Hand-over note, visit to a police bomb disposal unit

The unit needs a tracked bomb disposal robot, with an arm and cameras, so that nobody has to walk up to a suspect package. They work in flats, stations and car parks. Two people lift it out of a van and one drives it from a safe distance. We should plan on 40 a year.

What they asked for:

- Mass with batteries: 85 kg at most.
- Apart from the arm, the vehicle fits within 1,100 × 700 × 950 mm when packed for the road. Doors and stair landings set this.
- It climbs stairs of 35° with 170 mm risers, and clears 60 mm of rubble under its hull.
- It keeps up with a walking officer: 4.5 km/h on the flat.
- The arm lifts 10 kg ahead of the vehicle at 1,300 mm from the axis it slews on, and 10 kg to either side at 1,000 mm.
- It grasps objects up to 150 mm across.
- The operator can look in from 900 mm above the ground, through a car window for instance.
- Four hours' work on one set of batteries.
- IP67, from −20 to +50 °C.

What it must fit:

- Their stock of BB-2590 battery packs: 28.8 V, 10 Ah, 61 × 112 × 127 mm, 1.4 kg each. They want to swap packs without tools.
- Their own round tool, 22 mm in diameter, carried on the arm and aimed by camera. It needs two switched circuits. These must go dead at the emergency stop and stay dead until commanded afresh.

Our shop and regular suppliers cover castings, mouldings in plastic and rubber, sheet work, welding, machining, gear cutting, heat treatment, grinding, composites, tube work, surface finishing and circuit boards.

**Design reasoning**

**Stairs and doorways set the vehicle**

A 170 mm riser at 35° puts the stair edges 170 / sin 35° = 296 mm apart. A plain track can be relied on to climb such a riser only if its front axle is higher than the step, which means a wheel over 340 mm in diameter. That is heavy. I use a front wheel 204 mm over the track and add a pair of flippers on its axle, 487 mm to the centre of the tip wheel. Laid forward, they stretch the supported length from 727 to about 1,210 mm, some four stair edges.

The flippers sit outside the tracks, so width is tight. The hull is 412 mm wide, the main tracks 50 mm each and the flipper tracks 24 mm each. Over the flipper knobs that makes 628 mm. Main tracks of 100 mm would take it to 728 mm, past the limit.

I drive the front wheel, because the flipper's root wheel can then bolt to the same hub and one motor runs both tracks of a side. A 64 mm motor on the axle line would reach down to 70 mm, through a belly at 81 mm. So the motors sit 54 mm off the axle and drive through a 17:37 gear pair inside the drive wheel. The flipper shaft passes through the middle.

Each track has 24 Nm continuous and 46 Nm peak at the wheel, or 256 and 490 N of pull at 93.6 mm radius. On the stair, with my estimated 95 kg, a side needs 95 × 9.81 × sin 35° / 2 = 267 N, plus about 46 N of rail drag. That is 313 N, so stairs are climbed on short-term torque.

Two flipper motors give 46 Nm each: 2 × 46 × 37/17 = 200 Nm. With the empty jaws 1,170 mm out ahead and the flippers laid forward, I estimate the centre of mass about 90 mm behind the front axle. Lifting the nose then takes 932 × 637/1,212 × 0.485 = 238 Nm, above the rating and, on an estimate, too near the 260 Nm peak. The operator must draw the arm in first. If one flipper takes all 260 Nm, its 19.88 mm square shaft end sees about 160 MPa in torsion, under half the 430 MPa at which tempered 42CrMo4 yields in shear.

**A hull for 40 a year**

Milling the hull from one block would start with about 125 kg of aluminium, and a casting needs thicker walls than I can afford. I weld it from laser-cut 5052 plate. The sides are 10 mm, pocketed to 3 mm between ribs. Floor, bow, stern and bulkheads are 4 mm. An 8 mm beam behind the turret takes the arm's moment to the sides. After welding, the rim is faced for the seals and the drive seats are bored in line.

Most other structural parts are 6061, milled, turned or cut from tube, because the volume does not repay dies. The tracks are the exception. They need lugs, teeth and a guide rib in one loop, so they are moulded in rubber over wound aramid cord. The teeth run on acetal rails between the wheels and rollers, where stair edges press.

Four packs stand in pairs under two hatches, each held by four thumb screws. They hold 4 × 288 = 1,152 Wh, or 288 W on average over four hours.

**Holding 10 kg at full stretch**

The upper arm is 545 mm and the forearm 590 mm, with 330 mm from wrist to the middle of the jaw pads: 1,465 mm straight out. The load gives 10 × 9.81 × 1.465 = 144 Nm at the shoulder. I estimate the arm's own links at 7.0, 6.5 and 4.7 kg, centred at 0.24, 0.85 and 1.18 m, which adds 125 Nm. The total is 269 Nm.

A 42 mm planetary head is good for 20 Nm, so the shoulder needs about 13.5:1 more. As a spur pair of module 2 with a 17-tooth pinion, that is a wheel about 460 mm across. A worm does it in a small case. Two case sizes serve four joints: 32 teeth for turret and shoulder, 20 for elbow and wrist. The wheels are throated bronze on hardened steel worms.

- Shoulder: needs 269 Nm; gets 0.19 × 126 × 0.72 × 32 × 0.50 = 276 Nm.
- Elbow: needs about 139 Nm; its motor gives 183 Nm and its gear is rated 150 Nm.
- Wrist pitch: needs about 34 Nm; gets 62 Nm.
- Turret: slewing across a 15° slope needs 269 × sin 15° = 70 Nm; gets 85 Nm.
- Roll: a load 100 mm off-centre needs 10 Nm; the drive is rated 15 Nm.

The worms may creep back, so their motors have spring brakes. At the shoulder's 340 Nm peak the worm thrusts 340 / 0.048 = 7.1 kN into a tapered bearing with a static rating of 18.6 kN. The turret's two tapered bearings stand 43 mm apart, but face to face, which brings their load centres to about 31 mm. They take 269 / 0.031 = 8.7 kN each from the arm's moment.

The arm tubes are 42 mm outside and 34 mm inside. Where the upper one leaves the shoulder hub, its turned seat has a section modulus of 3,800 mm³. About 250 Nm there gives 66 MPa, against roughly 240 MPa yield. The elbow and wrist motors lie inside 64 mm tubes that are themselves part of the arm.

In the gripper, a screw pulls a nut with 1,900 N, and two links on each jaw pull it shut. Each jaw gets 47 Nm, or 245 N at a pad 192 mm from its pivot. With rubber at a friction of 0.5, two pads hold 245 N against a 98 N load.

**Seeing from above**

The camera head stands 65 mm above its lens axis. Fixed at 900 mm it would top out at 965 mm, over the packing height. So the mast telescopes by 200 mm on a Tr12×3 screw, from 790 to 990 mm at the lens. Its acetal guides have 0.6 mm of play. In the 78 mm bore they gain only 0.2 mm on the aluminium between 20 and 50 °C.

**Wires, stop button and the unit's tool**

Cables outside would snag, so the arm's run through its joints' hollow shafts, 20 and 18 mm in bore. The aiming and gripper cameras have short leads in the open, sealed by glands. Only the wrist roll and camera pan need slip rings.

The stop button opens two contactors in series, disables the track drives and breaks the tool circuits' only supply. A latch keeps that supply off until a new command. Braking energy goes into a resistor on the stern plate: 36.1² / 0.82 = 1,590 W, against 1,365 W from both tracks at peak torque and full speed. It bears only 250 W steadily. Down a 35° stair the tracks hold back 2 × (267 − 46) = 442 N, so the computer must keep them under 0.56 m/s, a limit still to be set.

The tool lies in a 25 mm bore beside the forearm, held by two thumb screws, on the same bracket as its aiming camera.

I buy the motors with their planetary heads, bearings, seals, cameras, radio, computer, track controllers and head actuators.

**Building and mending it**

The order is: welded hull, motors and final drives, tracks and flippers, trays and boards, front deck, arm, then the rear deck with the mast's two tubes already on it, and the camera head on top. Covers, middle deck and packs come last. Each arm harness is laid along its bare motor before the tube slides over, so replacing one means opening that joint. The drive bay has its own lid, which comes off with the arm in place. The main track goes on before the root wheel and flipper, so both come off to change it. The shoulder's disc and bracket are reamed together and must be replaced as a pair.

**Check against the brief**

- Mass 85 kg: missed. I estimate 95 kg, of which 54 kg is the hull with packs, motors and tracks. That leaves 47.5 kg to each of the two who lift it, so 10 kg must come off before release, from the arm first, because the hull's weight balances the load, and to the side only 100 mm of reach is spare. The load limits below must then be worked out afresh. The model does not yet have this saving.
- Packed size: met, at 955 × 628 × 855 mm with the camera level and facing ahead.
- Clearance 60 mm: met under the hull, with 68 mm at the axle lobes and 81 mm under the floor. The track frames and wheel guards beside it reach lower.
- Speed 4.5 km/h: met at the motors' rated 28 V, where 850°/s at 93.6 mm radius is 5.0 km/h. To be tested on nearly empty packs, whose voltage is lower: if they can't keep 4.5 km/h, the motors need a faster winding.
- Stairs: to be tested, for grip and for motor heat above the continuous rating. The motors' maker must say how long 313 N can last.
- 10 kg at 1,300 mm ahead: the joint torques are not yet shown. The shoulder needs up to 128 + 125 = 253 Nm of its 276 and the elbow 139 of 150, too close on estimated masses, so the arm must be weighed and the sums redone. Stability is to be tested. It needs the flippers laid forward. With them stowed I estimate a limit of 600 mm.
- 10 kg at 1,000 mm to the side: to be tested. I estimate a limit of 1,100 mm, on level ground only. The computer stops the arm at these limits. As its inertial sensor shows the hull leaning, it must draw them in to keep the centre of mass 25 mm inside the tipping edge, as on the level. It must also keep the tracks braked until a loaded arm is folded in, because a stone under one track could tip the robot before it stops. Neither is in the model yet; both are to be tested on a tilted floor.
- Grasp 150 mm: the jaws open far enough, 166 mm at the pads' inner ends and 208 mm at their tips. The hold is to be tested, because at that width each pad is splayed by about 20°. Friction of 0.5 then leaves 0.5 − tan 20° = 0.14 against a pull out of the jaws, so 10 kg there needs pivoting pads.
- View from 900 mm: met, at 990 mm.
- Four hours: to be tested on a real duty.
- IP67: to be tested. The mast's sliding seal is the weak spot, because the mast breathes into the hull. If it leaks, the collar needs a second lip.
- −20 to +50 °C: to be tested on the whole machine.
- Packs and tool: met. Hatches open by hand and the clamp closes on 22 mm.
- Tool circuits dead after a stop: to be tested.
- Driving from a safe distance: to be tested by radio and tether, once the unit says how far. The operator's console is not drawn yet.

The shoulder has only 7 Nm in hand at full stretch, and that is with no tool in the clamp. The unit must tell us its mass before I release the load limits. Axes that work together at full load run slower, because they share a 10 A supply.

design.py (build123d, millimetres) builds the pieces and their assembly, and ends with product, the parts list, where each made piece names the folder of its shop programs. Its other words: bodies: what moves as one, the first standing still; joins: how the copies of a body hold; joints: a tree, each at 0 in the pose drawn; stops: copies that meet at the end of a range; loops: pins that close a linkage; couples: gears, screws, belts and cables; rolls: how it runs on the floor; order: each copy with the way it comes from, and how far; show: about six seconds of the product at work; along: threaded on before the wire is fixed; yearly: how many are made in a year; spec: the ratings, loads, sizes and flows of such a product; drives: what moves each axis; tools: tool points with their payload; harnesses: wires and cables with their ends, holds and runs, cut to length; tolerances: datums, sizes and fits that matter, by piece. Part 1 of 6:

FILE: design.py
"""Tracked bomb disposal robot: hull, two tracks, flippers, five-axis arm with gripper, camera mast."""
import math
from contextlib import contextmanager
from functools import cache, partial
from itertools import accumulate
from types import SimpleNamespace as Sizes

from build123d import *

# The front axle lies at x = 0; +x is the robot's rear and +y its right.

# ---------------------------------------------------------------- materials and standards
ALU, ALU_HARD, ALU_SHEET = "aluminium 6061-T6", "aluminium 7075-T6", "aluminium 5052-H32"
STEEL, STAINLESS, BRONZE, ACETAL = "alloy steel 42CrMo4", "stainless steel 303", "phosphor bronze", "acetal (POM)"
BLUE, BLACK, RUBBER, BRIGHT = "#0b46c4 paint", "#17181c anodised aluminium", "#2c2d31 rubber", "steel"

PITCH = {2.5: 0.45, 3: 0.5, 4: 0.7, 5: 0.8, 6: 1, 8: 1.25, 12: 1.75}
CLEARANCE = {2.5: 2.9, 3: 3.4, 4: 4.5, 5: 5.5, 6: 6.6, 8: 9}  # ISO 273, medium
CAP_HEAD = {2.5: 4.5, 3: 5.5, 4: 7, 5: 8.5, 6: 10, 8: 13}  # ISO 4762
SPANNER = {4: 7, 6: 10, 12: 18}
KEY = {3: (3, 1.8), 4: (4, 2.5), 5: (5, 3), 8: (7, 4), 10: (8, 5)}  # DIN 6885 width: height, depth in the shaft
BEARING = {"6002": (15, 32, 9), "6901": (12, 24, 6), "6806": (30, 42, 7), "16006": (30, 55, 9),
           "30202": (15, 35, 11.75), "30203": (17, 40, 13.25), "7906": (30, 47, 9), "32007": (35, 62, 18)}  # bore, outside, width
TIGHT, HOUSED, PRESS, KEYED, SLIP = 0.01, 0.01, 0.06, 0.03, 0.05  # on the diameter: k6 journal, K7 housing, press fit, keyed hub, pilot
PEEL_SHIM = 0.5  # as fitted: it comes 1 thick, and is peeled to suit in leaves of 0.025
RAW_BORE = 0.3  # play in the bore of a drawn tube
LEAD_IN = 0.4
SKIM, BOND = 0.6, 0.1  # on the diameter: turned off a drawn tube where it enters a socket, and its play there
CORD, THIN_CORD, SEAL_LAND = 3, 1.6, 1.8  # a thin cord runs so far outside the room that it seals
CORD_GROOVE = {CORD: (4, 2.3), THIN_CORD: (2.3, 1.2)}  # squeezed by a quarter when the cover meets metal, the groove filled to three quarters
FOAM, GASKET = 1, 0.7  # closed-cell EPDM foam, as cut and as squeezed
CENTRE, CORNERS, THIRDS, SIXTHS = [(0, 0)], range(45, 360, 90), range(0, 360, 120), range(0, 360, 60)
SIDES = {"left": -1, "right": 1}
WAYS = {"+X": (1, 0, 0), "-X": (-1, 0, 0), "+Y": (0, 1, 0), "-Y": (0, -1, 0), "+Z": (0, 0, 1), "-Z": (0, 0, -1)}


# ---------------------------------------------------------------- sketches and patterns
def polar(r, angle, centre=(0, 0)):
    return centre[0] + r * math.cos(math.radians(angle)), centre[1] + r * math.sin(math.radians(angle))


def ring(d, angles, centre=(0, 0)):
    return [polar(d / 2, a, centre) for a in angles]


def grid(us, vs):
    return [(u, v) for u in us for v in vs]


def both(*spots):
    """The spots, then their mirror images across the first axis."""
    return [*spots, *((u, -v, *rest) for u, v, *rest in reversed(spots))]


def seats(way, level, spots=CENTRE):
    """Places on the face that looks that way; a spot gives the two other coordinates."""
    k = "XYZ".index(way[1])
    return [Location(Plane((*s[:k], level, *s[k:]), x_dir=(0, 1, 0) if k == 0 else (1, 0, 0), z_dir=WAYS[way])) for s in spots]


def seat(way, level, spot=(0, 0)):
    return seats(way, level, [spot])[0]


def round_about(d, z, angles):
    """Places on a cylinder, looking outward."""
    return [Rot(0, 0, a) * Pos(d / 2, 0, z) * Rot(0, 90, 0) for a in angles]


def sunk(places, depth):
    return [p * Pos(0, 0, -depth) for p in places]


def closed(stretches):
    """A face from points and three-point arcs, joined by straight lines."""
    edges = []
    for this, following in zip(stretches, stretches[1:] + stretches[:1]):
        if len(this) == 3:
            edges.append(Edge.make_three_point_arc(*this))
        if (Vector(this[-1]) - Vector(following[0])).length > 1e-6:
            edges.append(Edge.make_line(this[-1], following[0]))
    face = Face(Wire(edges))
    return face if face.normal_at().Z > 0 else -face


def outline(*corners):
    """A polygon of corners (u, v) or (u, v, radius)."""
    points, stretches = [Vector(c[:2]) for c in corners], []
    for k, (corner, p) in enumerate(zip(corners, points)):
        if len(corner) == 2 or not corner[2]:
            stretches.append([p])
            continue
        a, b = (points[k - 1] - p).normalized(), (points[(k + 1) % len(points)] - p).normalized()
        half, r = math.acos(a.dot(b)) / 2, corner[2]
        stretches.append([p + a * (r / math.tan(half)), p + (a + b).normalized() * (r / math.sin(half) - r), p + b * (r / math.tan(half))])
    return closed(stretches)


def oblong(u0, u1, v0, v1, r=0):
    return outline((u0, v0, r), (u1, v0, r), (u1, v1, r), (u0, v1, r))


def disc(d, centre=(0, 0)):
    return Face(Wire.make_circle(d / 2, Plane((*centre, 0))))


def wrap(*circles):
    """The taut outline round circles (u, v, radius), given anticlockwise."""
    normals = [math.degrees(math.atan2(b[1] - a[1], b[0] - a[0]) - math.acos((a[2] - b[2]) / math.dist(a[:2], b[:2])))
               for a, b in zip(circles, circles[1:] + circles[:1])]
    return closed([[polar(c[2], normals[k - 1] + (normals[k] - normals[k - 1]) % 360 * f, c) for f in (0, 0.5, 1)] for k, c in enumerate(circles)])


def slot(a, b, width):
    return wrap((*a, width / 2), (*b, width / 2))


def arc_slot(r, start, end, width):
    outer, inner = ([polar(r + s * width / 2, a) for a in (start, (start + end) / 2, end)] for s in (1, -1))
    return closed([outer, [outer[2], polar(width / 2, end + 90, polar(r, end)), inner[2]], inner[::-1], [inner[0], polar(width / 2, start - 90, polar(r, start)), outer[0]]])


def inset(face, by):
    return Face(face.outer_wire().offset_2d(-by))


# ---------------------------------------------------------------- features
def pad(sketch, start, end, axis="Z", mode=Mode.ADD):
    """Extrudes a sketch, or a list of them, from start to end along an axis."""
    low, high = sorted((start, end))
    plane = {"X": Plane.YZ.offset(low), "Y": Plane.XZ.offset(-high), "Z": Plane.XY.offset(low)}[axis]
    faces = sketch if isinstance(sketch, list) else [sketch]
    extrude([plane * f for f in faces], high - low, dir=plane.z_dir, mode=mode)


def pocket(sketch, start, end, axis="Z"):
    pad(sketch, start, end, axis, Mode.SUBTRACT)


def spin(profile, mode=Mode.ADD):
    """Revolves a profile of (radius, z) about Z."""
    revolve(Plane.XZ * outline(*profile), Axis.Z, mode=mode)


def turned(outside, inside=(), edge=LEAD_IN):
    """A round body from steps (diameter, from, to) in rising z, with a lead-in on every outer corner."""
    wall = lambda steps: [Vector(d / 2, z) for d, *ends in steps for z in ends]
    points = wall(outside) + wall(inside or [(0, outside[0][1], outside[-1][2])])[::-1]
    profile = []
    for k, p in enumerate(points):
        a, b = points[k - 1] - p, points[(k + 1) % len(points)] - p
        outer = edge and p.X > 0 and b.cross(a).Z > 0 and min(a.length, b.length) > 2.2 * edge
        profile += [p + a.normalized() * edge, p + b.normalized() * edge] if outer else [p]
    spin([(p.X, p.Y) for p in profile])


def bevel_rims(d, low, high, size):
    for z, way in ((low, 1), (high, -1)):
        spin([(d / 2 - size, z), (d / 2, z), (d / 2, z + way * size)], Mode.SUBTRACT)


def drawn_tube(tube, start, end, lengths):
    """The profile (radius, along) of a tube with a turned seat of that length, or none, at each end."""
    r, bore, seat_r = tube[0] / 2, tube[1] / 2, (tube[0] - SKIM) / 2
    step = lambda n: [(seat_r - LEAD_IN, 0), (seat_r, LEAD_IN), (seat_r, n), (r, n + SKIM)] if n else [(r, 0)]
    return [(bore, start), *((x, start + z) for x, z in step(lengths[0])), *((x, end - z) for x, z in reversed(step(lengths[1]))), (bore, end)]


def socket_for(tube):
    return tube[0] - SKIM + BOND


def sink(places, profile):
    """Cuts a round hole of profile (diameter, depth) at each place."""
    points = [(0, -profile[0][1]), *((d / 2, -depth) for d, depth in profile if d), (0, -profile[-1][1])]
    tool = Solid.revolve(Plane.XZ * outline(*points), 360, Axis.Z)
    add([tool.moved(p) for p in places], mode=Mode.SUBTRACT)


def drilled(places, d, depth):
    sink(places, [(d, 0), (d, depth)])


def bored(places, *steps):
    """A seat of steps (diameter, depth), with a lead-in at its mouth."""
    tops = [LEAD_IN, *(depth for _, depth in steps)]
    sink(places, [(steps[0][0] + 2 * LEAD_IN, 0), *((d, z) for (d, depth), top in zip(steps, tops) for z in (top, depth))])


def cleared(places, size, depth):
    drilled(places, CLEARANCE[size], depth)


def tapped_through(places, size, depth):
    drilled(places, size, depth)


def tapped(places, size, grip):
    """A blind thread for a screw that enters by grip."""
    core, thread, floor = round(size - PITCH[size], 2), grip + 1.6 * PITCH[size], grip + 3.4 * PITCH[size]
    sink(places, [(size, 0), (size, thread), (core, thread), (core, floor), (0, floor + core / 2 * math.tan(math.radians(20)))])


def counterbored(places, size, head_depth, depth):
    d = CAP_HEAD[size] + 1
    sink(places, [(d, 0), (d, head_depth), (CLEARANCE[size], head_depth), (CLEARANCE[size], depth)])


def countersunk(places, size, depth):
    head = 2.24 * size  # ISO 10642
    sink(places, [(head, 0), (CLEARANCE[size], (head - CLEARANCE[size]) / 2), (CLEARANCE[size], depth)])


def keyway_top(bore, width):
    return bore / 2 + KEY[width][0] - KEY[width][1] + 0.2


def keyway(bore, width, start, end, side=1):
    pocket(oblong(0, side * keyway_top(bore, width), -width / 2, width / 2), start, end)


def keyseat(d, width, start, end, side=1):
    pocket(slot((0, start), (0, end), width), side * (d / 2 - KEY[width][1]), side * (d / 2 + 1), "X")


def cord_groove(loop, face, way="-Z", d=CORD):
    """The groove for a seal cord, in the face that looks that way."""
    width, depth = CORD_GROOVE[d]
    pocket(inset(loop, -width / 2) - inset(loop, width / 2), face, face - sum(WAYS[way]) * depth, way[1])


def round_room(room):
    return inset(room, -SEAL_LAND)


def bearing_seat(code):
    return BEARING[code][1] - HOUSED, BEARING[code][2]


BACKLASH = 0.08  # of the module, taken off each gear


def tip_d(module, count):
    return module * (count + 2)


def teeth(module, count, start, end):
    """Cuts 20 degree involute teeth; one stands on +X."""
    r, pressure = module * count / 2, math.radians(20)
    base, root, top = r * math.cos(pressure), r - 1.25 * module, r + 1.1 * module
    involute = lambda a: math.tan(a) - a
    half_gap = lambda x: math.degrees((math.pi / 2 + BACKLASH) / count - involute(pressure) + involute(math.acos(min(base / x, 1))))
    low = max(base, root)
    flank = lambda s: [polar(x, s * half_gap(x)) for x in (low, (low + top) / 2, top)]
    gap = closed([[polar(root, -half_gap(low))], flank(-1), [(top + module, 0)], flank(1)[::-1], [polar(root, half_gap(low))]])
    pocket([Rot(0, 0, (k + 0.5) * 360 / count) * gap for k in range(count)], start, end)


def meshed(toward, gear_angle, gear_teeth, pinion_teeth):
    """The angle of a pinion that lies in that direction from its gear."""
    return toward + 180 + (180 + (toward - gear_angle) * gear_teeth) / pinion_teeth


def thread(place, d, length, male=False, pitch=None):
    return {"male": male, "d": d, "pitch": pitch or PITCH[d], "from": list(place.position), "to": list((place * Pos(0, 0, -length)).position)}


def threads(places, d, length):
    return [thread(p, d, length) for p in places]


# ---------------------------------------------------------------- the parts list
pieces, makers = {}, {}


def title(function):
    return function.__name__.removeprefix("make_").replace("_", " ").capitalize()


def made(material, finish, **more):
    def enter(function):
        name = title(function)
        pieces[name] = {"folder": function.__name__.removeprefix("make_"), "material": material, "finish": finish, **more}
        makers[name] = cache(function)
        return makers[name]
    return enter


def bought(catalogue, name=None, **more):
    def enter(function):
        piece = name or title(function)
        pieces[piece], makers[piece] = {"bought": catalogue, **more}, cache(function)
        return makers[piece]
    return enter


# ---------------------------------------------------------------- standard parts
def hexagon(across):
    return outline(*ring(across / math.cos(math.radians(30)), SIXTHS))


def make_screw(standard, d, length):
    with BuildPart() as screw:
        head = {"ISO4762": lambda: [(d / 2, 0), (CAP_HEAD[d] / 2, 0), (CAP_HEAD[d] / 2, d)],
                "ISO7380": lambda: [(d / 2, 0), (0.95 * d, 0), (0.9 * d, 0.2 * d), (0.42 * d, 0.55 * d)],
                "ISO10642": lambda: [(d / 2, -0.62 * d), (1.12 * d, 0)]}.get(standard, lambda: [(d / 2, 0)])()
        top = head[-1][1]
        spin([(0, -length), (d / 2, -length), *head, (0, top)])
        if standard == "ISO4017":
            pad(hexagon(SPANNER[d]), 0, {6: 4, 12: 7.5}[d])
        else:
            pocket(hexagon((0.8 if standard == "ISO4762" else 0.55) * d), top - 0.45 * d, top)
    return screw.part


def make_sleeve(bore, outside, length):
    with BuildPart() as sleeve:
        turned([(outside, 0, length)], [(bore, 0, length)], edge=0)
    return sleeve.part


def make_dowel(d, length):
    with BuildPart() as pin:
        turned([(d, 0, length)])
    return pin.part


def make_key(width, length):
    with BuildPart() as key:
        pad(oblong(0, KEY[width][0], -width / 2, width / 2), 0, length)
    return key.part


def make_o_ring(bore, cord):
    with BuildPart() as seal:
        Torus((bore + cord) / 2, cord / 2)
    return seal.part


def make_cord(loop, d):
    path = loop.outer_wire()
    with BuildPart() as seal:
        sweep(Plane(path @ 0, z_dir=path % 0) * disc(d), path)
    return seal.part


def make_nut(d, across, height):
    with BuildPart() as nut:
        pad(hexagon(across), 0, height)
        drilled(seats("+Z", height), d, height)
    return nut.part


def stock(name, catalogue, maker, *sizes, **more):
    if name not in pieces:
        bought(catalogue, name, **more)(partial(maker, *sizes))
    return name


def screw(kind, d, length):
    standard = {"Cap": "ISO4762", "Button": "ISO7380", "Countersunk": "ISO10642", "Hexagon": "ISO4017", "Set": "ISO4026"}[kind]
    return stock(f"{kind} screw M{d}x{length}", f"{standard} M{d}x{length}", make_screw, standard, d, length, finish="blackened steel")


def dowel(d, length):
    return stock(f"Dowel {d}x{length}", f"ISO2338 {d}x{length}", make_dowel, d, length)


def key(width, length):
    return stock(f"Key {width}x{length}", f"parallel key DIN 6885 B {width}x{KEY[width][0]}x{length}", make_key, width, length, material="steel C45", finish=BRIGHT)


def lip_seal(bore, outside, width):
    size = f"{bore}x{outside}x{width}"
    return stock(f"Lip seal {size}", f"radial shaft seal {size} NBR", make_sleeve, bore, outside, width, material="rubber NBR", finish=RUBBER)


def peel_shim(bore, outside):
    size = f"{bore}x{outside}"
    return stock(f"Peel shim {size}", f"laminated shim ring {size}", make_sleeve, bore + 0.1, outside - 0.2, PEEL_SHIM, material="stainless steel 304", finish=BRIGHT)


def o_ring(bore, cord):
    return stock(f"O-ring {bore}x{cord}", f"ORING {bore}x{cord}", make_o_ring, bore, cord)


def cord(name, loop, d=CORD):
    return stock(f"{name} seal", f"EPDM seal cord {d} mm, 50 Shore A, spliced to a ring", make_cord, loop, d, material="rubber EPDM", finish=RUBBER)


STUD_FLANGE = 1


def make_weld_stud(length):
    with BuildPart() as stud:
        turned([(9, 0, STUD_FLANGE), (4, STUD_FLANGE, length)], edge=0)
    return stud.part


def weld_stud(length):
    return stock(f"Weld stud M4x{length}", f"large-flange weld stud M4x{length}, AlMg3", make_weld_stud, length, material=ALU_SHEET, finish="aluminium",
                 threads=[thread(Pos(0, 0, length), 4, length - STUD_FLANGE, True)])


def bearing(code):
    """The inner and the outer ring of a bearing."""
    bore, outside, width = BEARING[code]
    kind = {"1": "deep groove ball", "6": "sealed deep groove ball", "7": "angular contact ball", "3": "tapered roller"}[code[0]]
    listed = code in ("6002", "6901")
    catalogue = f"BEARING {code}" if listed else f"{kind} bearing {code}, {bore}x{outside}x{width}"
    split = bore + (outside - bore) * (0.32 if listed else 0.5)
    more = {} if listed else {"material": "bearing steel 100Cr6", "finish": BRIGHT, "grams": {"6806": 13, "16006": 43, "30202": 27, "30203": 39, "7906": 25, "32007": 110}[code]}
    return (stock(f"Bearing {code} inner ring", catalogue, make_sleeve, bore, split, width, **more),
            stock(f"Bearing {code} outer ring", catalogue, make_sleeve, split + 0.1, outside, width, **more))


def make_motor_case(m):
    with BuildPart() as case:
        ends = accumulate(length for _, length in m.stages)
        turned([*reversed([(d, -end, length - end) for (d, length), end in zip(m.stages, ends)]), (m.pilot[0] - SLIP, 0, m.pilot[1])])
        drilled(seats("+Z", m.pilot[1]), m.shaft[0] + 0.1, m.pilot[1] + 15)
        drilled(seats("+Z", -15), m.shaft[0] + 4.1, 5)
        drilled(seats("+Z", 0, m.holes), m.screw, 2.4 * m.screw)
    return case.part


def make_motor_shaft(m):
    d, length = m.shaft
    width, key_length = m.key
    with BuildPart() as shaft:
        turned([(d + 4, -20, -15), (d, -15, length)])
        pad(slot((0, length - 1 - key_length + width / 2), (0, length - 1 - width / 2), width), 0, keyway_top(d, width) - 0.2, "X")
    return shaft.part


def gearmotor(name, catalogue, frame, stages, grams):
    """The case and the keyed output shaft of a gearmotor. Its stages (diameter, length) run down from the mounting face at z = 0: gearhead, motor, brake."""
    m = Sizes(**vars(frame), stages=stages)
    return (stock(name, catalogue, make_motor_case, m, grams=grams, finish="dark grey paint", threads=threads(seats("+Z", 0, m.holes), m.screw, 2.4 * m.screw)),
            stock(f"{name} shaft", catalogue, make_motor_shaft, m, material=STEEL, finish=BRIGHT))


# ---------------------------------------------------------------- sizes that hull and running gear share
TRACK_PITCH, TRACK_TEETH, DRIVE_TEETH = 14, 138, 42  # HTD 14M
DRIVE_R, IDLER_R = TRACK_PITCH * DRIVE_TEETH / math.tau, 58  # on the track's pitch line
TRACK = Sizes(width=50, inner=1.5, outer=3.5, tread=8.5, tooth_d=8, tooth_tip=7, rib=(7, 11.5), cord=1.6)
TRACK_Y, WHEELBASE = 235, 727
AXLE_Z, IDLER_Z = DRIVE_R + TRACK.tread, IDLER_R + TRACK.tread

# Final drive, nested inside each drive wheel
FINAL_MODULE, PINION_TEETH, GEAR_TEETH = 2, 17, 37
FINAL_CENTRES = FINAL_MODULE * (PINION_TEETH + GEAR_TEETH) / 2
FINAL_LEAN, PINION_SPREAD = 57, 37
FINAL_BOLTS = [(68, 0), *ring(120, (70, -70))]
FINAL_FLOOR_BOLTS = ring(70, (85, -85))
FINAL_COVER_SCREWS, FINAL_DOWELS = ring(92, (130, 180, 230)), ring(94, (100, -100))
HULL_MOTOR = Sizes(d=64, pilot=(40, 12.5), shaft=(14, 54), key=(5, 36), holes=ring(52, CORNERS), screw=5)
SHAFT_SEAL, AXLE_LOBE = (33, 45, 7), 68  # the lobe closes the back of the final drive under the belly
WHEEL_GUARD = (170, 210)  # diameter and face of the flange that keeps stones out of the drive wheel
FRAME_BOLTS = grid((130, 260, 400, 500), [98])

# ---------------------------------------------------------------- hull
HALF_WIDTH, HALF_INSIDE = 206, 196
CASE_SEAT, MOTOR_SEAT = HALF_WIDTH - 0.8, HALF_INSIDE + 0.5  # spot faces, cut with the bores in the welded hull
BELLY, FLOOR, RIM_UNDER, DECK_UNDER, DECK = 81, 85, 202, 210, 215
DECK_T, DECK_SKIN = DECK - DECK_UNDER, 3
BOW_CORNER, NOSE, NOSE_HALF, STERN, STERN_T = -48, -76, 60, 798, 4
BOW_FACE, BOW_T, BOW_SWEEP = -73, 4, 11
SEAMS, BULKHEAD_T, BULKHEAD_BAR = (240, 680), 4, 14
TURRET_AT, MAST_AT, ANTENNA_AT = (15, 0), (737, 146), (744, -170)
STOP_AT, TETHER_AT, SWITCH_AT, VENT_AT, EYE_AT = (736, -50), (762, 6), (769, -56), (750, -105), (787, 195)
FOOT_BOLTS = [(100, -52), (103, 0), (65, 96), (-15, 106), (-57, 38), (-57, -38), (-25, -70), (50, -68)]
EDGE_SCREW_Y, SEAM_SCREW = 200, 6.5
FRONT_DECK_SCREWS = both((20, 125), (-34, 155), (80, EDGE_SCREW_Y), *grid([SEAMS[0] - SEAM_SCREW], (45, 150)))
MIDDLE_DECK_SCREWS = both((538, EDGE_SCREW_Y), *grid([SEAMS[1] - SEAM_SCREW], (65, EDGE_SCREW_Y))) + grid([SEAMS[0] + SEAM_SCREW], (-45, -5))  # beside the turret's motor tube
REAR_DECK_SCREWS = [*both(*grid([SEAMS[1] + SEAM_SCREW], (65, EDGE_SCREW_Y)), (STERN - SEAM_SCREW, 80)), (STERN - SEAM_SCREW, -EDGE_SCREW_Y)]
DECK_SEALS = {"Middle": oblong(253, 667, -193, 193, 13), "Rear": oblong(693, 785, -193, 193, 14)}  # inside the screws
DRIVE_BAY = oblong(131, 217, -148, 148, 8)
DRIVE_SEAL, DRIVE_LID = inset(DRIVE_BAY, -2.8), inset(DRIVE_BAY, -11.5)  # a flush lid that comes off with the arm in place
DRIVE_LID_SCREWS = grid((123.5, 224.5), (-115, -57.5, 0, 115)) + both(*grid((150, 198), [155.5]))  # under the motor tubes the cord lifts the lid by 0.02
HATCH_SCREWS = grid((261, 403), (83, 183))
WELL = (268, 396, 72, 188)  # two BB-2590 packs side by side
TURRET_CABLE_D, TURRET_SEAL = 90, 95
MAST_BOLTS, MAST_CABLE_AT, MAST_VENT_AT, MAST_SEAL = ring(60, CORNERS), (-28, 0), (0, 28), 71  # the mast breathes into the hull
HANDLE_Y, HANDLE_Z, HANDLE_D, HANDLE_FOOT, HANDLE_END, HANDLE_BEND = 186, 249, 16, -34, 143, 24
HUMP_FACE, HUMP_HALF, HUMP_SILL, HUMP_TOP, HUMP_SLOPE, HUMP_SCREWS = 125, 20, DECK + 3, 263, 11, (120, 216)
CRADLE_STUDS = grid((280, 384), (128, 176))
DRIVE_TRAY_MOUNTS, MAIN_TRAY_MOUNTS = grid((141, 207), (-138, 138)), both((434, 163), (646, 88))
CAMERA_Z, CAMERA_HOLE, BEZEL_SCREWS = 165, 37, ring(57, (90, 210, 330))
SPEAKER_AT, SPEAKER_SCREWS = (-135, 125), grid((-33, 33), (-17, 17))
RESISTOR, RESISTOR_AT, RESISTOR_SCREWS = (170, 40, 20), (0, 110), grid((-78, 78), [0])  # the stern is the brake resistor's heat sink
COOLER, COOLER_BASE, COOLER_GAPS = (96, 28, 8), 3, (-6, 6)
COOLER_SCREWS = grid((-42, 42), COOLER_GAPS)
TYPE_PLATE_AT, SIDE_PLUG_AT = (140, 118), (782, 186)


def shifted(spots, by):
    return [(u + by[0], v + by[1]) for u, v in spots]


def well(side):
    return oblong(*WELL[:2], side * WELL[2], side * WELL[3], 6)


def hull_side_blank(side):
    """A side as it is welded in, with pilot holes for the boring bar."""
    with BuildPart() as plate:
        pad(oblong(BOW_CORNER, STERN, BELLY, RIM_UNDER), side * HALF_INSIDE, side * HALF_WIDTH, "Y")
        pad(disc(AXLE_LOBE, (0, AXLE_Z)), side * HALF_INSIDE, side * HALF_WIDTH, "Y")
        pocket(oblong(695, 760, 168, 194, 10), side * (HALF_WIDTH - 6), side * HALF_WIDTH, "Y")  # finger recess
        panels = [oblong(a, b, 93, top, 12) for a, b, top in ((88, 120, 172), (140, 230, 194), (270, 390, 194), (410, 490, 194), (510, 670, 194), (690, 786, 160))]
        under_eye = [oblong(EYE_AT[0] - 12, EYE_AT[0] + 6, RIM_UNDER - 6, DECK, 5)] * (side > 0)
        pocket(panels + under_eye, side * HALF_INSIDE, side * (HALF_INSIDE + 7), "Y")  # ribbed inside
        pocket([disc(24, at) for at in ((0, AXLE_Z), *HULL_MOTORS_AT.values())], side * HALF_INSIDE, side * HALF_WIDTH, "Y")
    return plate.part


HULL_MOTORS_AT = {angle: polar(FINAL_CENTRES, angle, (0, AXLE_Z)) for angle in (FINAL_LEAN - PINION_SPREAD, FINAL_LEAN + PINION_SPREAD)}
MOTOR_SEAT_D = HULL_MOTOR.d + 2


def hull_side(side):
    out, thickness, blank = "+Y" if side > 0 else "-Y", HALF_WIDTH - HALF_INSIDE, hull_side_blank(side)
    face = partial(seats, out, side * CASE_SEAT)
    leaned = lambda spots: [polar(math.hypot(u, v), FINAL_LEAN + math.degrees(math.atan2(v, u)), (0, AXLE_Z)) for u, v in spots]
    with BuildPart() as plate:
        add(blank)
        pocket(disc(WHEEL_GUARD[0] + 2, (0, AXLE_Z)), side * CASE_SEAT, side * HALF_WIDTH, "Y")
        pocket([disc(MOTOR_SEAT_D, at) for at in HULL_MOTORS_AT.values()], side * HALF_INSIDE, side * MOTOR_SEAT, "Y")
        bored(face([(0, AXLE_Z)]), SHAFT_SEAL[1:], (SHAFT_SEAL[0] + 1, thickness))
        for angle, centre in HULL_MOTORS_AT.items():
            bored(face([centre]), (HULL_MOTOR.pilot[0], thickness))
            countersunk(face(ring(52, [angle + a for a in CORNERS], centre)), HULL_MOTOR.screw, thickness)
        tapped_through(face(leaned(FINAL_BOLTS + FINAL_FLOOR_BOLTS)), 6, thickness)
        tapped_through(seats(out, side * HALF_WIDTH, [*FRAME_BOLTS, SIDE_PLUG_AT]), 8, thickness)
    return plate.part


@made(ALU_SHEET, BLUE)
def make_left_hull_side():
    return hull_side(-1)


@made(ALU_SHEET, BLUE)
def make_right_hull_side():
    return hull_side(1)


@made(ALU_SHEET, BLUE)
def make_hull_floor():
    corner = BOW_FACE + (HALF_INSIDE - NOSE_HALF) * math.tan(math.radians(BOW_SWEEP))
    with BuildPart() as floor:
        pad(outline(*both((BOW_FACE, NOSE_HALF), (corner, HALF_INSIDE), (STERN, HALF_INSIDE))), BELLY, FLOOR)
    return floor.part


@made(ALU_SHEET, BLUE)
def make_bow_plate():
    sweep = math.radians(BOW_SWEEP)
    end = (BOW_FACE + (HALF_INSIDE - NOSE_HALF) * math.tan(sweep), HALF_INSIDE)
    knee = (BOW_FACE + BOW_T, NOSE_HALF - BOW_T * math.tan(sweep / 2), 1.5 * BOW_T)
    with BuildPart() as bow:
        pad(outline(*both((BOW_FACE, NOSE_HALF, 2.5 * BOW_T), end, polar(BOW_T, -BOW_SWEEP, end), knee)), FLOOR, RIM_UNDER)
        drilled(seats("-X", BOW_FACE, [(0, CAMERA_Z)]), CAMERA_HOLE, BOW_T)
        tapped_through(seats("-X", BOW_FACE, shifted(BEZEL_SCREWS, (0, CAMERA_Z))), 3, BOW_T)
    return bow.part


@made(ALU_SHEET, BLUE)
def make_stern_plate():
    with BuildPart() as stern:
        pad(oblong(-HALF_INSIDE, HALF_INSIDE, FLOOR, RIM_UNDER), STERN - STERN_T, STERN, "X")
        drilled(seats("+X", STERN, [(0, CAMERA_Z), SPEAKER_AT]), CAMERA_HOLE, STERN_T)
        tapped_through(seats("+X", STERN, shifted(BEZEL_SCREWS, (0, CAMERA_Z)) + shifted(SPEAKER_SCREWS, SPEAKER_AT) + shifted(COOLER_SCREWS, RESISTOR_AT)), 3, STERN_T)
        cleared(seats("+X", STERN, shifted(RESISTOR_SCREWS, RESISTOR_AT)), 4, STERN_T)
    return stern.part


@made(ALU, BLUE)
def make_stern_cooler():
    x, y, height = COOLER[0] / 2, COOLER[1] / 2, COOLER[2]
    with BuildPart() as ribs:
        pad(oblong(-x, x, -y, y, 3), 0, height)
        pocket([oblong(-x, x, v - 4, v + 4) for v in COOLER_GAPS], COOLER_BASE, height)
        cleared(seats("+Z", COOLER_BASE, COOLER_SCREWS), 3, COOLER_BASE)
    return ribs.part


@made(ALU_SHEET, "aluminium")
def make_type_plate():
    with BuildPart() as plate:
        pad(oblong(-28, 28, -14, 14, 2), 0, 1.5)
    return plate.part


@made(ALU_SHEET, BLUE)
def make_bulkhead():
    with BuildPart() as wall:
        pad(oblong(-HALF_INSIDE, HALF_INSIDE, FLOOR, RIM_UNDER), -BULKHEAD_T / 2, BULKHEAD_T / 2, "X")
        pocket([oblong(a, b, FLOOR + BULKHEAD_BAR, RIM_UNDER - BULKHEAD_BAR, 14) for a, b in ((-182, -92), (-78, 78), (92, 182))], -BULKHEAD_T, BULKHEAD_T, "X")
    return wall.part


@made(ALU_SHEET, BLUE)
def make_turret_beam():  # carries the arm's moment to the sides
    with BuildPart() as beam:
        pad(outline((-HALF_INSIDE, RIM_UNDER), (-HALF_INSIDE, 181), (-80, 169, 40), (80, 169, 40), (HALF_INSIDE, 181), (HALF_INSIDE, RIM_UNDER)), 110, 118, "X")
    return beam.part


def main_bay():
    return outline(*both((258, 56, 8), (416, 56, 8), (416, 188, 8), (662, 188, 8)))


def hull_rim_blank(top=DECK_UNDER + 2):
    """The rim is welded in with stock on its top, which is then faced for the seals."""
    with BuildPart() as rim:
        pad(outline(*both((NOSE, NOSE_HALF), (BOW_CORNER, HALF_WIDTH), (STERN, HALF_WIDTH))), RIM_UNDER, top)
        pocket([DRIVE_BAY, well(1), well(-1), main_bay(), oblong(698, 780, -188, 188, 9), disc(TURRET_CABLE_D, TURRET_AT)], RIM_UNDER, top)
        pocket([oblong(-26, 102, *y, 11) for y in ((133, 188), (-188, -133), (-117, -82))], RIM_UNDER, DECK_UNDER - 2.5)
    return rim.part


@made(ALU_SHEET, BLUE)
def make_hull_rim():
    top, thickness, faced = partial(seats, "+Z", DECK_UNDER), DECK_UNDER - RIM_UNDER, hull_rim_blank(DECK_UNDER)
    with BuildPart() as rim:
        add(faced)
        tapped_through(top(FRONT_DECK_SCREWS + MIDDLE_DECK_SCREWS + REAR_DECK_SCREWS + both(*HATCH_SCREWS)), 5, thickness)
        tapped_through(top([*FOOT_BOLTS, EYE_AT]), 8, thickness)
        tapped_through(top(DRIVE_LID_SCREWS), 3, thickness)
    return rim.part


on_deck = partial(seats, "+Z", DECK)
under_deck = partial(seats, "-Z", DECK_UNDER)
HANDLE_SCREWS = under_deck(grid((HANDLE_FOOT, *HUMP_SCREWS), (-HANDLE_Y, HANDLE_Y)))


@made(ALU_SHEET, BLUE)
def make_front_deck():
    with BuildPart() as deck:
        pad(outline(*both((NOSE, NOSE_HALF, 60), (BOW_CORNER, HALF_WIDTH, 3), (SEAMS[0] - 0.4, HALF_WIDTH, 1))), DECK_UNDER, DECK)
        drilled(on_deck([TURRET_AT]), TURRET_CABLE_D, DECK_T)
        cord_groove(disc(TURRET_SEAL + CORD, TURRET_AT), DECK_UNDER)
        pocket(inset(DRIVE_LID, -0.4), DECK_UNDER, DECK)
        pocket([oblong(-18, 98, side * 170, side * 194, 8) for side in SIDES.values()], DECK - 2, DECK)  # finger recesses under the handles
        cleared(on_deck(FRONT_DECK_SCREWS), 5, DECK_T)
        cleared(on_deck(FOOT_BOLTS), 8, DECK_T)
        countersunk(HANDLE_SCREWS, 5, DECK_T)
    return deck.part


@made(ALU_SHEET, BLUE)
def make_middle_deck():
    with BuildPart() as deck:
        pad(oblong(SEAMS[0] + 0.4, SEAMS[1] - 0.4, -HALF_WIDTH, HALF_WIDTH, 1), DECK_UNDER, DECK)
        pocket([well(1), well(-1)], DECK_UNDER, DECK)
        cord_groove(DECK_SEALS["Middle"], DECK_UNDER)
        pocket([oblong(264, 412, -50, 50, 11), oblong(424, 534, -180, 180, 11), oblong(544, 655, -180, 180, 11)], DECK_UNDER, DECK - DECK_SKIN)
        cleared(on_deck(MIDDLE_DECK_SCREWS + both(*HATCH_SCREWS)), 5, DECK_T)
    return deck.part


@made(ALU_SHEET, BLUE)
def make_rear_deck():
    with BuildPart() as deck:
        pad(oblong(SEAMS[1] + 0.4, STERN, -HALF_WIDTH, HALF_WIDTH, 1), DECK_UNDER, DECK)
        cord_groove(DECK_SEALS["Rear"], DECK_UNDER)
        cleared(on_deck(REAR_DECK_SCREWS + shifted([MAST_VENT_AT], MAST_AT)), 5, DECK_T)
        cleared(on_deck([EYE_AT]), 8, DECK_T)
        cleared(on_deck(shifted(MAST_BOLTS, MAST_AT)), 6, DECK_T)
        drilled(on_deck([MAST_AT]), 34, DECK_T)
        drilled(on_deck(shifted([MAST_CABLE_AT], MAST_AT)), 7, DECK_T)
        drilled(on_deck([STOP_AT, TETHER_AT]), 22.3, DECK_T)  # IEC 60947 panel hole
        drilled(on_deck([ANTENNA_AT, SWITCH_AT, VENT_AT]), 12.2, DECK_T)
    return deck.part


HATCH_CEILING, HATCH_TOP = 228, 230
SMALL_GLAND = 1.15  # the depth for an O-ring of 1.5 under a face
PACK = (61, 112, 127)  # BB-2590
PACK_X, PACK_Y, PACK_Z, DOCK_Y, CRADLE_NUT_Z = (301, 363), 130, 97, 96, 90


def hatch_outline(side):
    return outline((249, side * 65, 10), (415, side * 52, 10), (415, side * 203, 10), (249, side * 203, 10))


def hatch_seal(side):
    return inset(hatch_outline(side), 4)


def hatch(side):
    knobs = seats("+Z", HATCH_TOP, [(x, side * y) for x, y in HATCH_SCREWS])
    with BuildPart() as lid:
        pad(hatch_outline(side), DECK, HATCH_TOP)
        chamfer(lid.edges().group_by(Axis.Z)[-1], 2)
        pocket(well(side), DECK, HATCH_CEILING)
        cord_groove(hatch_seal(side), DECK)
        cleared(knobs, 5, HATCH_TOP - DECK)
        drilled(knobs, 9, SMALL_GLAND)
    return lid.part


@made(ALU, BLUE)
def make_left_hatch():
    return hatch(-1)


@made(ALU, BLUE)
def make_right_hatch():
    return hatch(1)


@made(ALU_SHEET, BLUE)
def make_drive_bay_lid():
    with BuildPart() as lid:
        pad(DRIVE_LID, DECK_UNDER, DECK)
        cord_groove(DRIVE_SEAL, DECK_UNDER)
        countersunk(on_deck(DRIVE_LID_SCREWS), 3, DECK_T)
    return lid.part


@made("foam", "black foam")
def make_battery_pad():  # squeezed by a third
    with BuildPart() as cushion:
        pad(oblong(-55, 55, -40, 40, 6), -6, 0)
    return cushion.part


@made(ACETAL, "black plastic")
def make_battery_cradle():
    middle = sum(PACK_X) / 2
    docks, studs = [(x - middle, DOCK_Y) for x in PACK_X], seats("+Z", PACK_Z, shifted(CRADLE_STUDS, (-middle, 0)))
    with BuildPart() as cradle:
        pad(oblong(-68, 68, 68, 190, 8), FLOOR, PACK_Z + 8)
        pocket(oblong(-62, 62, PACK_Y - 56.5, PACK_Y + 56.5, 6), PACK_Z, PACK_Z + 8)
        pocket(oblong(-42, 42, 118, 176, 8), FLOOR, PACK_Z)
        sink(seats("-Z", FLOOR, docks), [(30, 0), (30, 2), (25, 2), (25, PACK_Z - FLOOR)])
        pocket([oblong(x - 6, x + 6, 60, y) for x, y in docks], FLOOR, FLOOR + 9)
        cleared(studs, 4, PACK_Z - FLOOR)
        drilled(studs, 13, PACK_Z - CRADLE_NUT_Z)
        drilled(seats("-Z", FLOOR, shifted(CRADLE_STUDS, (-middle, 0))), 11, STUD_FLANGE + 0.5)
    return cradle.part


@made(ALU, BLUE)
def make_handle_block():
    with BuildPart() as block:
        pad(outline((105, DECK), (105, HUMP_SILL), (HUMP_FACE, 234, 9), (HUMP_FACE, HUMP_TOP, 3), (203, HUMP_TOP, 6), (238, HUMP_SILL), (238, DECK)), -HUMP_HALF, HUMP_HALF, "Y")
        y, z = polar(60, 90 + HUMP_SLOPE, (HUMP_HALF, HUMP_SILL))
        pocket([outline((side * HUMP_HALF, HUMP_SILL), (side * HUMP_HALF, z), (side * y, z)) for side in (-1, 1)], 105, 238, "X")
        pocket(oblong(151, 205, -10, 10, 7), DECK, 255)
        drilled(seats("-X", HUMP_FACE, [(0, HANDLE_Z)]), HANDLE_D + 0.2, HANDLE_END - HUMP_FACE + 1)
        tapped(seats("-Z", DECK, grid(HUMP_SCREWS, [0])), 5, 7)
    return block.part


@made(ALU, BLACK)
def make_handle():
    with BuildPart() as handle:
        with BuildLine(Plane.XZ):
            FilletPolyline((HANDLE_FOOT, DECK), (HANDLE_FOOT, HANDLE_Z), (HANDLE_END, HANDLE_Z), radius=HANDLE_BEND)
        with BuildSketch(Plane((HANDLE_FOOT, 0, DECK))):
            Circle(HANDLE_D / 2)
        sweep()
        tapped(seats("-Z", DECK, [(HANDLE_FOOT, 0)]), 5, 7)
    return handle.part


BEZEL_HEIGHT = 9


@made(ALU, BLUE)
def make_camera_bezel():
    with BuildPart() as bezel:
        turned([(66, 0, BEZEL_HEIGHT)], [(50.6, 0, SMALL_GLAND), (46.2, SMALL_GLAND, 3), (44.2, 3, 6.3), (38, 6.3, BEZEL_HEIGHT)])
        counterbored(seats("+Z", BEZEL_HEIGHT, BEZEL_SCREWS), 3, 3, BEZEL_HEIGHT)
    return bezel.part


# Electronics, on two damped trays
TRAY_UNDER, TRAY, SPACER, BOARD_T = 96, 99, 5, 1.6
AXIS_BOARD, AXIS_BOARD_HOLES = (100, 46), grid((-46, 46), (-19, 19))
POWER_BOARD, POWER_BOARD_HOLES = (110, 280), grid((-50, 50), (-135, -76, -16, 60, 135))
FRONT_BOARD_AT, MAST_BOARD_AT, POWER_BOARD_AT = Pos(174, 0, TRAY) * Rot(0, 0, 90), Pos(600, 135, TRAY), Pos(485, 16, TRAY)
SERVO_DRIVE, COMPUTER, RADIO = (76, 56, 24), (90, 130, 36), (90, 60, 26)
SERVO_DRIVES_AT, COMPUTER_AT, RADIO_AT = [Pos(174, y, TRAY) for y in (-100, 100)], Pos(608, 0, TRAY), Pos(590, -135, TRAY)
UNIT_FOOT = 3


def unit_holes(size):
    return grid((4 - size[0] / 2, size[0] / 2 - 4), (4 - size[1] / 2, size[1] / 2 - 4))


def holes_of(place, spots, height=0):
    return [place * Pos(u, v, height) for u, v in spots]


@made(ALU_SHEET, "aluminium")
def make_drive_tray():
    with BuildPart() as tray:
        pad(inset(DRIVE_BAY, 1), TRAY_UNDER, TRAY)
        cleared(seats("+Z", TRAY, DRIVE_TRAY_MOUNTS), 4, 3)
        tapped_through(holes_of(FRONT_BOARD_AT, AXIS_BOARD_HOLES) + [h for at in SERVO_DRIVES_AT for h in holes_of(at, unit_holes(SERVO_DRIVE))], 3, 3)
    return tray.part


@made(ALU_SHEET, "aluminium")
def make_main_tray():
    with BuildPart() as tray:
        pad(oblong(424, 656, -172, 172, 8), TRAY_UNDER, TRAY)
        pocket([*(oblong(448, 522, *y, 8) for y in ((-150, -70), (-50, 66), (86, 150))), oblong(578, 638, -50, 50, 8)], TRAY_UNDER, TRAY)
        cleared(seats("+Z", TRAY, MAIN_TRAY_MOUNTS), 4, 3)
        tapped_through(holes_of(POWER_BOARD_AT, POWER_BOARD_HOLES) + holes_of(MAST_BOARD_AT, AXIS_BOARD_HOLES)
                       + holes_of(COMPUTER_AT, unit_holes(COMPUTER)) + holes_of(RADIO_AT, unit_holes(RADIO)), 3, 3)
    return tray.part


def bare_board(size, holes, hole_d=3.2):
    with BuildPart() as board:
        with BuildSketch():
            RectangleRounded(*size, 2)
            with Locations(*holes):
                Circle(hole_d / 2, mode=Mode.SUBTRACT)
        extrude(amount=BOARD_T)
    return board.part


@made("FR4", "green")
def make_axis_board():
    return bare_board(AXIS_BOARD, AXIS_BOARD_HOLES)


@made("FR4", "green")
def make_power_board():
    return bare_board(POWER_BOARD, POWER_BOARD_HOLES)


SOCKET = {"XT30": (10.2, 5.2, 6), "MR30": (11.7, 5.5, 6), "JST GH 4": (6.2, 4.2, 3), "JST PH 4": (9.9, 4.5, 5),
          "JST PH 8": (17.9, 4.5, 5), "JST XH 2": (7.3, 5.7, 5), "Micro-Fit 2x7": (21.9, 6.9, 6)}  # along the row, across, deep
SMA_JACK = 5
SERVO_SOCKETS = {"supply": ("XT30", 28, 0), "can": ("JST GH 4", 10, 0), "feedback": ("JST PH 8", -10, 0), "phases": ("MR30", -28, 0)}
COMPUTER_SOCKETS = {"supply": ("Micro-Fit 2x7", -32, 42), "radio": ("JST GH 4", 0, -45), "tether": ("JST GH 4", 32, 20), "audio": ("JST PH 4", 32, -40)}
RADIO_SOCKETS = {"supply": ("JST XH 2", -32, 0), "data": ("JST GH 4", 0, 10), "aerial": ("SMA", 32, -8)}


def boxed_unit(size, sockets):
    x, y, height = size[0] / 2, size[1] / 2, size[2]
    with BuildPart() as unit:
        pad(oblong(-x, x, -y, y, 2), 0, UNIT_FOOT)
        pad(oblong(-x, x, 8 - y, y - 8), UNIT_FOOT, height)
        cleared(seats("+Z", UNIT_FOOT, unit_holes(size)), 3, UNIT_FOOT)
        for plug, u, v in sockets.values():
            if plug == "SMA":
                pad(disc(6.3, (u, v)), height, height + SMA_JACK)
                continue
            row, across, depth = SOCKET[plug]
            pocket(Pos(u, v) * oblong(-across / 2 - 0.2, across / 2 + 0.2, -row / 2 - 0.2, row / 2 + 0.2), height - depth, height)
    return unit.part


@bought("brushless controller 12-48 V 15 A, 30 A peak, CAN, brake output, safe torque off input", grams=130, finish="aluminium")
def make_track_controller():
    return boxed_unit(SERVO_DRIVE, SERVO_SOCKETS)


@bought("fanless computer 12 V 15 W with three balanced 100 ohm HD-TVI video inputs, Ethernet switch, CAN, I/O lines, audio and inertial sensor", grams=420, finish="dark grey paint")
def make_computer():
    return boxed_unit(COMPUTER, COMPUTER_SOCKETS)


@bought("digital IP radio 12 V 8 W", grams=180, finish="aluminium")
def make_radio():
    return boxed_unit(RADIO, RADIO_SOCKETS)


@bought("aluminium-housed brake resistor 0.82 ohm, 250 W on a heat sink and ten times that for a second, with thermal fuse and leads", grams=250, finish="aluminium")
def make_brake_resistor():
    x, y = RESISTOR[0] / 2, RESISTOR[1] / 2
    with BuildPart() as resistor:
        pad(oblong(-x, x, -y, y, 2), 0, UNIT_FOOT)
        pad(oblong(14 - x, x - 14, -y, y), UNIT_FOOT, RESISTOR[2])
        cleared(seats("+Z", UNIT_FOOT, RESISTOR_SCREWS), 4, UNIT_FOOT)
    return resistor.part


TIE_MOUNT_HEIGHT = 3.5


@bought("self-adhesive cable tie mount 13x13", material="PA6", finish="black plastic")
def make_tie_mount():
    with BuildPart() as mount:
        pad(oblong(-6.5, 6.5, -6.5, 6.5, 1), 0, 1.2)
        pad(oblong(-3.5, 3.5, -2.5, 2.5), 1.2, TIE_MOUNT_HEIGHT)
        pocket(oblong(-1.7, 1.7, -3, 3), 1.2, 2.5)
    return mount.part


@bought("edge clip for 4 mm sheet, with cable tie mount", material="PA6", finish="black plastic")
def make_edge_clip():
    with BuildPart() as clip:
        pad(oblong(-3.5, 3.5, -2.5, 2.5), -8, TIE_MOUNT_HEIGHT)
        pocket(oblong(-BULKHEAD_T / 2, BULKHEAD_T / 2, -3, 3), -8, 0)
        pocket(oblong(-1.7, 1.7, -3, 3), 1.2, 2.5)
    return clip.part


def make_cable_bush(cable):
    with BuildPart() as bush:
        turned([(8, -8, -6), (8.6, -6, -4), (8, -4, 0), (11, 0, 2)], [(cable, -8, 2)], edge=0)
    return bush.part


def cable_bush(cable):
    return stock(f"Cable bush {cable}", f"ribbed strain relief bush, hole 8, for cable {cable}", make_cable_bush, cable, material="rubber EPDM", finish=RUBBER)


@bought("rubber mount 15x10, M4 female and M4x10 stud", grams=6, finish=RUBBER, threads=[thread(seat("-Z", 0), 4, 5.5), thread(seat("+Z", 20), 4, 10, True)])
def make_tray_mount():
    with BuildPart() as mount:
        pad(disc(15), 0, 10)
        pad(disc(4), 10, 20)
        drilled(seats("-Z", 0), 4, 5.5)
    return mount.part


@bought("lithium-ion battery BB-2590, 28.8 V 10 Ah, with protection circuit and thermistor", grams=1400, finish="#4b5238 plastic")
def make_battery():
    with BuildPart() as pack:
        pad(oblong(-PACK[0] / 2, PACK[0] / 2, -PACK[1] / 2, PACK[1] / 2, 6), 0, PACK[2])
        drilled(seats("-Z", 0, [(0, DOCK_Y - PACK_Y)]), 18.2, 6)
    return pack.part


@bought("BB-2590 dock connector 15 A, with leads", grams=15, finish="black plastic")
def make_battery_dock():
    with BuildPart() as dock:
        turned([(29.8, FLOOR - PACK_Z, FLOOR + 2 - PACK_Z), (24.8, FLOOR + 2 - PACK_Z, 0), (18, 0, 5)])
    return dock.part


def thumb_screw(d, length, head_d, height):
    with BuildPart() as knob:
        turned([(d, -length, 0), (0.6 * head_d, 0, 3), (head_d, 3, height)], edge=0.8)
        pocket([disc(head_d / 6, at) for at in ring(1.08 * head_d, range(0, 360, 45))], 3, height)
    return knob.part


@bought("fluted thumb screw M5x28, head 20", grams=9, finish="black plastic", threads=[thread(Location(), 5, 28, True)])
def make_hatch_knob():
    return thumb_screw(5, 28, 20, 12)

@bought("driving camera 12 V 3 W with LED ring, balanced HD-TVI video", grams=60, finish="black plastic")
def make_driving_camera():
    with BuildPart() as camera:
        turned([(36, -26, 0), (46, 0, 3)])
        drilled(seats("+Z", 3), 14, 2)
        drilled(seats("+Z", 3, ring(28, SIXTHS)), 5, 1)
    return camera.part


@bought("toughened glass window 44x3", material="glass", finish="clear")
def make_window():
    return make_sleeve(0, 44, 3)


@bought("waterproof loudspeaker 8 ohm 3 W with microphone", grams=70, finish="black plastic")
def make_loudspeaker():
    with BuildPart() as speaker:
        pad(oblong(-38, 38, -22, 22, 4), 0, 4)
        pad(disc(36), -20, 0)
        pocket([slot((-24, v), (24, v), 3) for v in range(-12, 13, 6)], 2.5, 4)
        cleared(seats("+Z", 4, SPEAKER_SCREWS), 3, 4)
    return speaker.part


PANEL_PITCH = {12: 1, 22: 1.5}


def panel_thread(d):
    return [thread(Location(), d, 12, True, PANEL_PITCH[d])]


def panel_gasket(d):
    return stock(f"Panel gasket {d}", f"foam panel gasket {d}x{d + 6}x{FOAM}", make_sleeve, d + 0.1, d + 6, FOAM, material="foam", finish="black foam")


def panel_nut(d):
    return stock(f"Panel nut M{d}", f"panel nut M{d}x{PANEL_PITCH[d]}", make_nut, d, d + 4, 4, material="brass C360", finish="nickel",
                 threads=[thread(Pos(0, 0, 4), d, 4, pitch=PANEL_PITCH[d])])


@bought("emergency stop button 22 mm, IP67, 2 NC contacts 3 A", grams=45, finish="#d81f3c plastic", threads=panel_thread(22))
def make_stop_button():
    with BuildPart() as button:
        spin([(0, -34), (11, -34), (11, 0), (14, 0), (14, 7), (9, 9), (9, 16), (16, 17), (16, 28, 5), (0, 30)])
    return button.part


@bought("tether receptacle MIL-DTL-38999, jam nut, with cap", grams=55, finish="#4b5238 paint", threads=panel_thread(22))
def make_tether_socket():
    with BuildPart() as socket:
        turned([(22, -22, 0), (36, 0, 4), (24, 4, 8), (29, 8, 21), (8, 21, 24)], edge=0.8)
    return socket.part


@bought("sealed key switch 12 mm, two poles, off - on - arm, 48 V 4 A", grams=25, finish="#4b5238 paint", threads=panel_thread(12))
def make_main_switch():
    with BuildPart() as switch:
        turned([(12, -28, 0), (24, 0, 4), (19, 4, 14)], edge=0.8)
        pad(oblong(-3, 3, -9, 9, 2), 14, 21)
    return switch.part


@bought("pressure equalising vent M12x1, IP68 membrane", grams=8, finish=BLUE, threads=panel_thread(12))
def make_hull_vent():
    with BuildPart() as vent:
        turned([(12, -12, 0), (26, 0, 4), (20, 4, 12)], edge=0.8)
        drilled(round_about(20, 7, SIXTHS), 3, 3)
    return vent.part


@bought("whip antenna 420 mm with steel base, bulkhead mount", grams=130, finish="stainless steel", threads=panel_thread(12))
def make_antenna_base():
    with BuildPart() as base:
        turned([(12, -16, 0), (32, 0, 6), (22, 6, 74), (17, 74, 95)], edge=0.8)
    return base.part


@bought("whip antenna 420 mm with steel base, bulkhead mount", grams=70, finish="black plastic")
def make_antenna_whip():
    with BuildPart() as whip:
        spin([(0, 95), (7, 95), (8.5, 406), (10.5, 407), (10.5, 422, 3), (0, 422)])
    return whip.part


@bought("eye bolt DIN 580 M8", material="steel C45", finish=BLUE, threads=[thread(Location(), 8, 13, True)])
def make_eye_bolt():
    with BuildPart() as eye:
        turned([(8, -13, 0), (20, 0, 6)])
        with Locations(Pos(0, 0, 20) * Rot(0, 90, 0)):
            Torus(14, 4)
    return eye.part


# ---------------------------------------------------------------- running gear
# In these pieces z is the distance from the robot's centre plane.
CASE_FLOOR, CASE_RIM, COVER_FACE = 217, 247, 253
FLIPPER_GEAR, HUB_GEAR = (218, 232), (233, 246)
HUB_SHOULDER, HUB_END, HUB_SEAL_D, HUB_PILOT = 254, 286, 65, 47
HUB_BEARINGS, WHEEL_BOLTS = (233, 274), ring(56, SIXTHS)
SHAFT_D, SHAFT_SQUARE, SHAFT_END, WAIST_D, WAIST_END, WAIST_RAMP = 30, 20, 297.5, 21, 196, 22
SQUARE_PLAY = 0.12  # across the shaft's flats; the end screw clamps the flipper plate
SHAFT_SHOULDER = CASE_FLOOR - BEARING["16006"][2] - PEEL_SHIM  # the end screw clamps all inner rings against it
WEB_FACE, ROOT_WEB_FACE = 259, 273
FRAME_FACE, ROLLER_D, ROLLER_X = 214, 56, (185, 325, 465)
ROLLER_Z = TRACK.tread + TRACK.tooth_tip + ROLLER_D / 2
ANCHOR_X, ANCHOR_BOLTS, ANCHOR_TOP, ANCHOR_HALF = 547, grid([0], (-29, 29)), 254, 38
# Kerbs and stair noses press the tracks' teeth on acetal rails, in whose grooves the guide ribs run free. The teeth are faced with nylon
# fabric, simplified: 230 N on a rail drags 46 N, so a stair of 35 degrees takes 310 N of a side's peak pull of 490.
RAIL_UNDER, RAIL_TOP, RAIL_BOLT_Z, RAIL_FLANGE = TRACK.tread + TRACK.tooth_tip + 1, IDLER_Z - ANCHOR_HALF, 35, (12, 44)
RAIL_HALF, RAIL_LENGTH, RAIL_RAMP, RAIL_BOLTS = TRACK_Y - FRAME_FACE, 80, (10, 4), grid((-22, 22), [RAIL_BOLT_Z])
RAIL_X = [x - (ROLLER_X[1] - ROLLER_X[0]) / 2 for x in ROLLER_X]
REAR_RAIL, REAR_RAIL_BOLTS = (495, 683), grid((503, 521), [RAIL_BOLT_Z])
FORK_BOLTS, FORK_BRIDGE, FORK_CHEEKS, FORK_TONGUE = grid((-132, -106), (-32, 32)), -87, (213, 257), 222
CHEEK_T, CHEEK_HALF, SEAT_LENGTH = 7, 22, 28

FLIPPER_PITCH, FLIPPER_TEETH, ROOT_TEETH = 10, 142, 60
ROOT_R, TIP_R = FLIPPER_PITCH * ROOT_TEETH / math.tau, 44.5
FLIPPER_TRACK = Sizes(width=24, inner=1, outer=1.5, tread=4, tooth_d=4.6, tooth_tip=3.3, rib=(5, 7), cord=0.8)
FLIPPER_Y, FLIPPER_LENGTH, FLIPPER_DROOP = 279, 487.5, 6
BEAM, BEAM_END, PLATE_BOSS, PLATE_FACE, SLIDE_BACK = (273, 293), 415, 286.5, 301, 262
PLATE_BOLTS, RELEASE_AT, SLIDE_BOLTS = grid([118], (-44, 44)), (128, 0), grid((358, 384), [0])
TONGUE_HALF, TONGUE_TOP, JACK_Z = 9, BEAM[0] + 3, 283
SLIDE_IN, SLIDE_OUT, JACK_LENGTH, JACK_HEAD = 7, 3, 16, 4  # run right in, the slide lets the track's guide rib over the tip wheel
TIP_BEARINGS, TIP_FACE, TIP_CAP_SCREWS = (272, 278), 290, ring(36, THIRDS)
FLIPPER_TAPER = math.degrees(math.asin((ROOT_R - TIP_R) / FLIPPER_LENGTH))
FLIPPER_RAIL = Sizes(length=370, width=20, height=10, middle=255, screws=grid((-105, 0, 105), [0]))
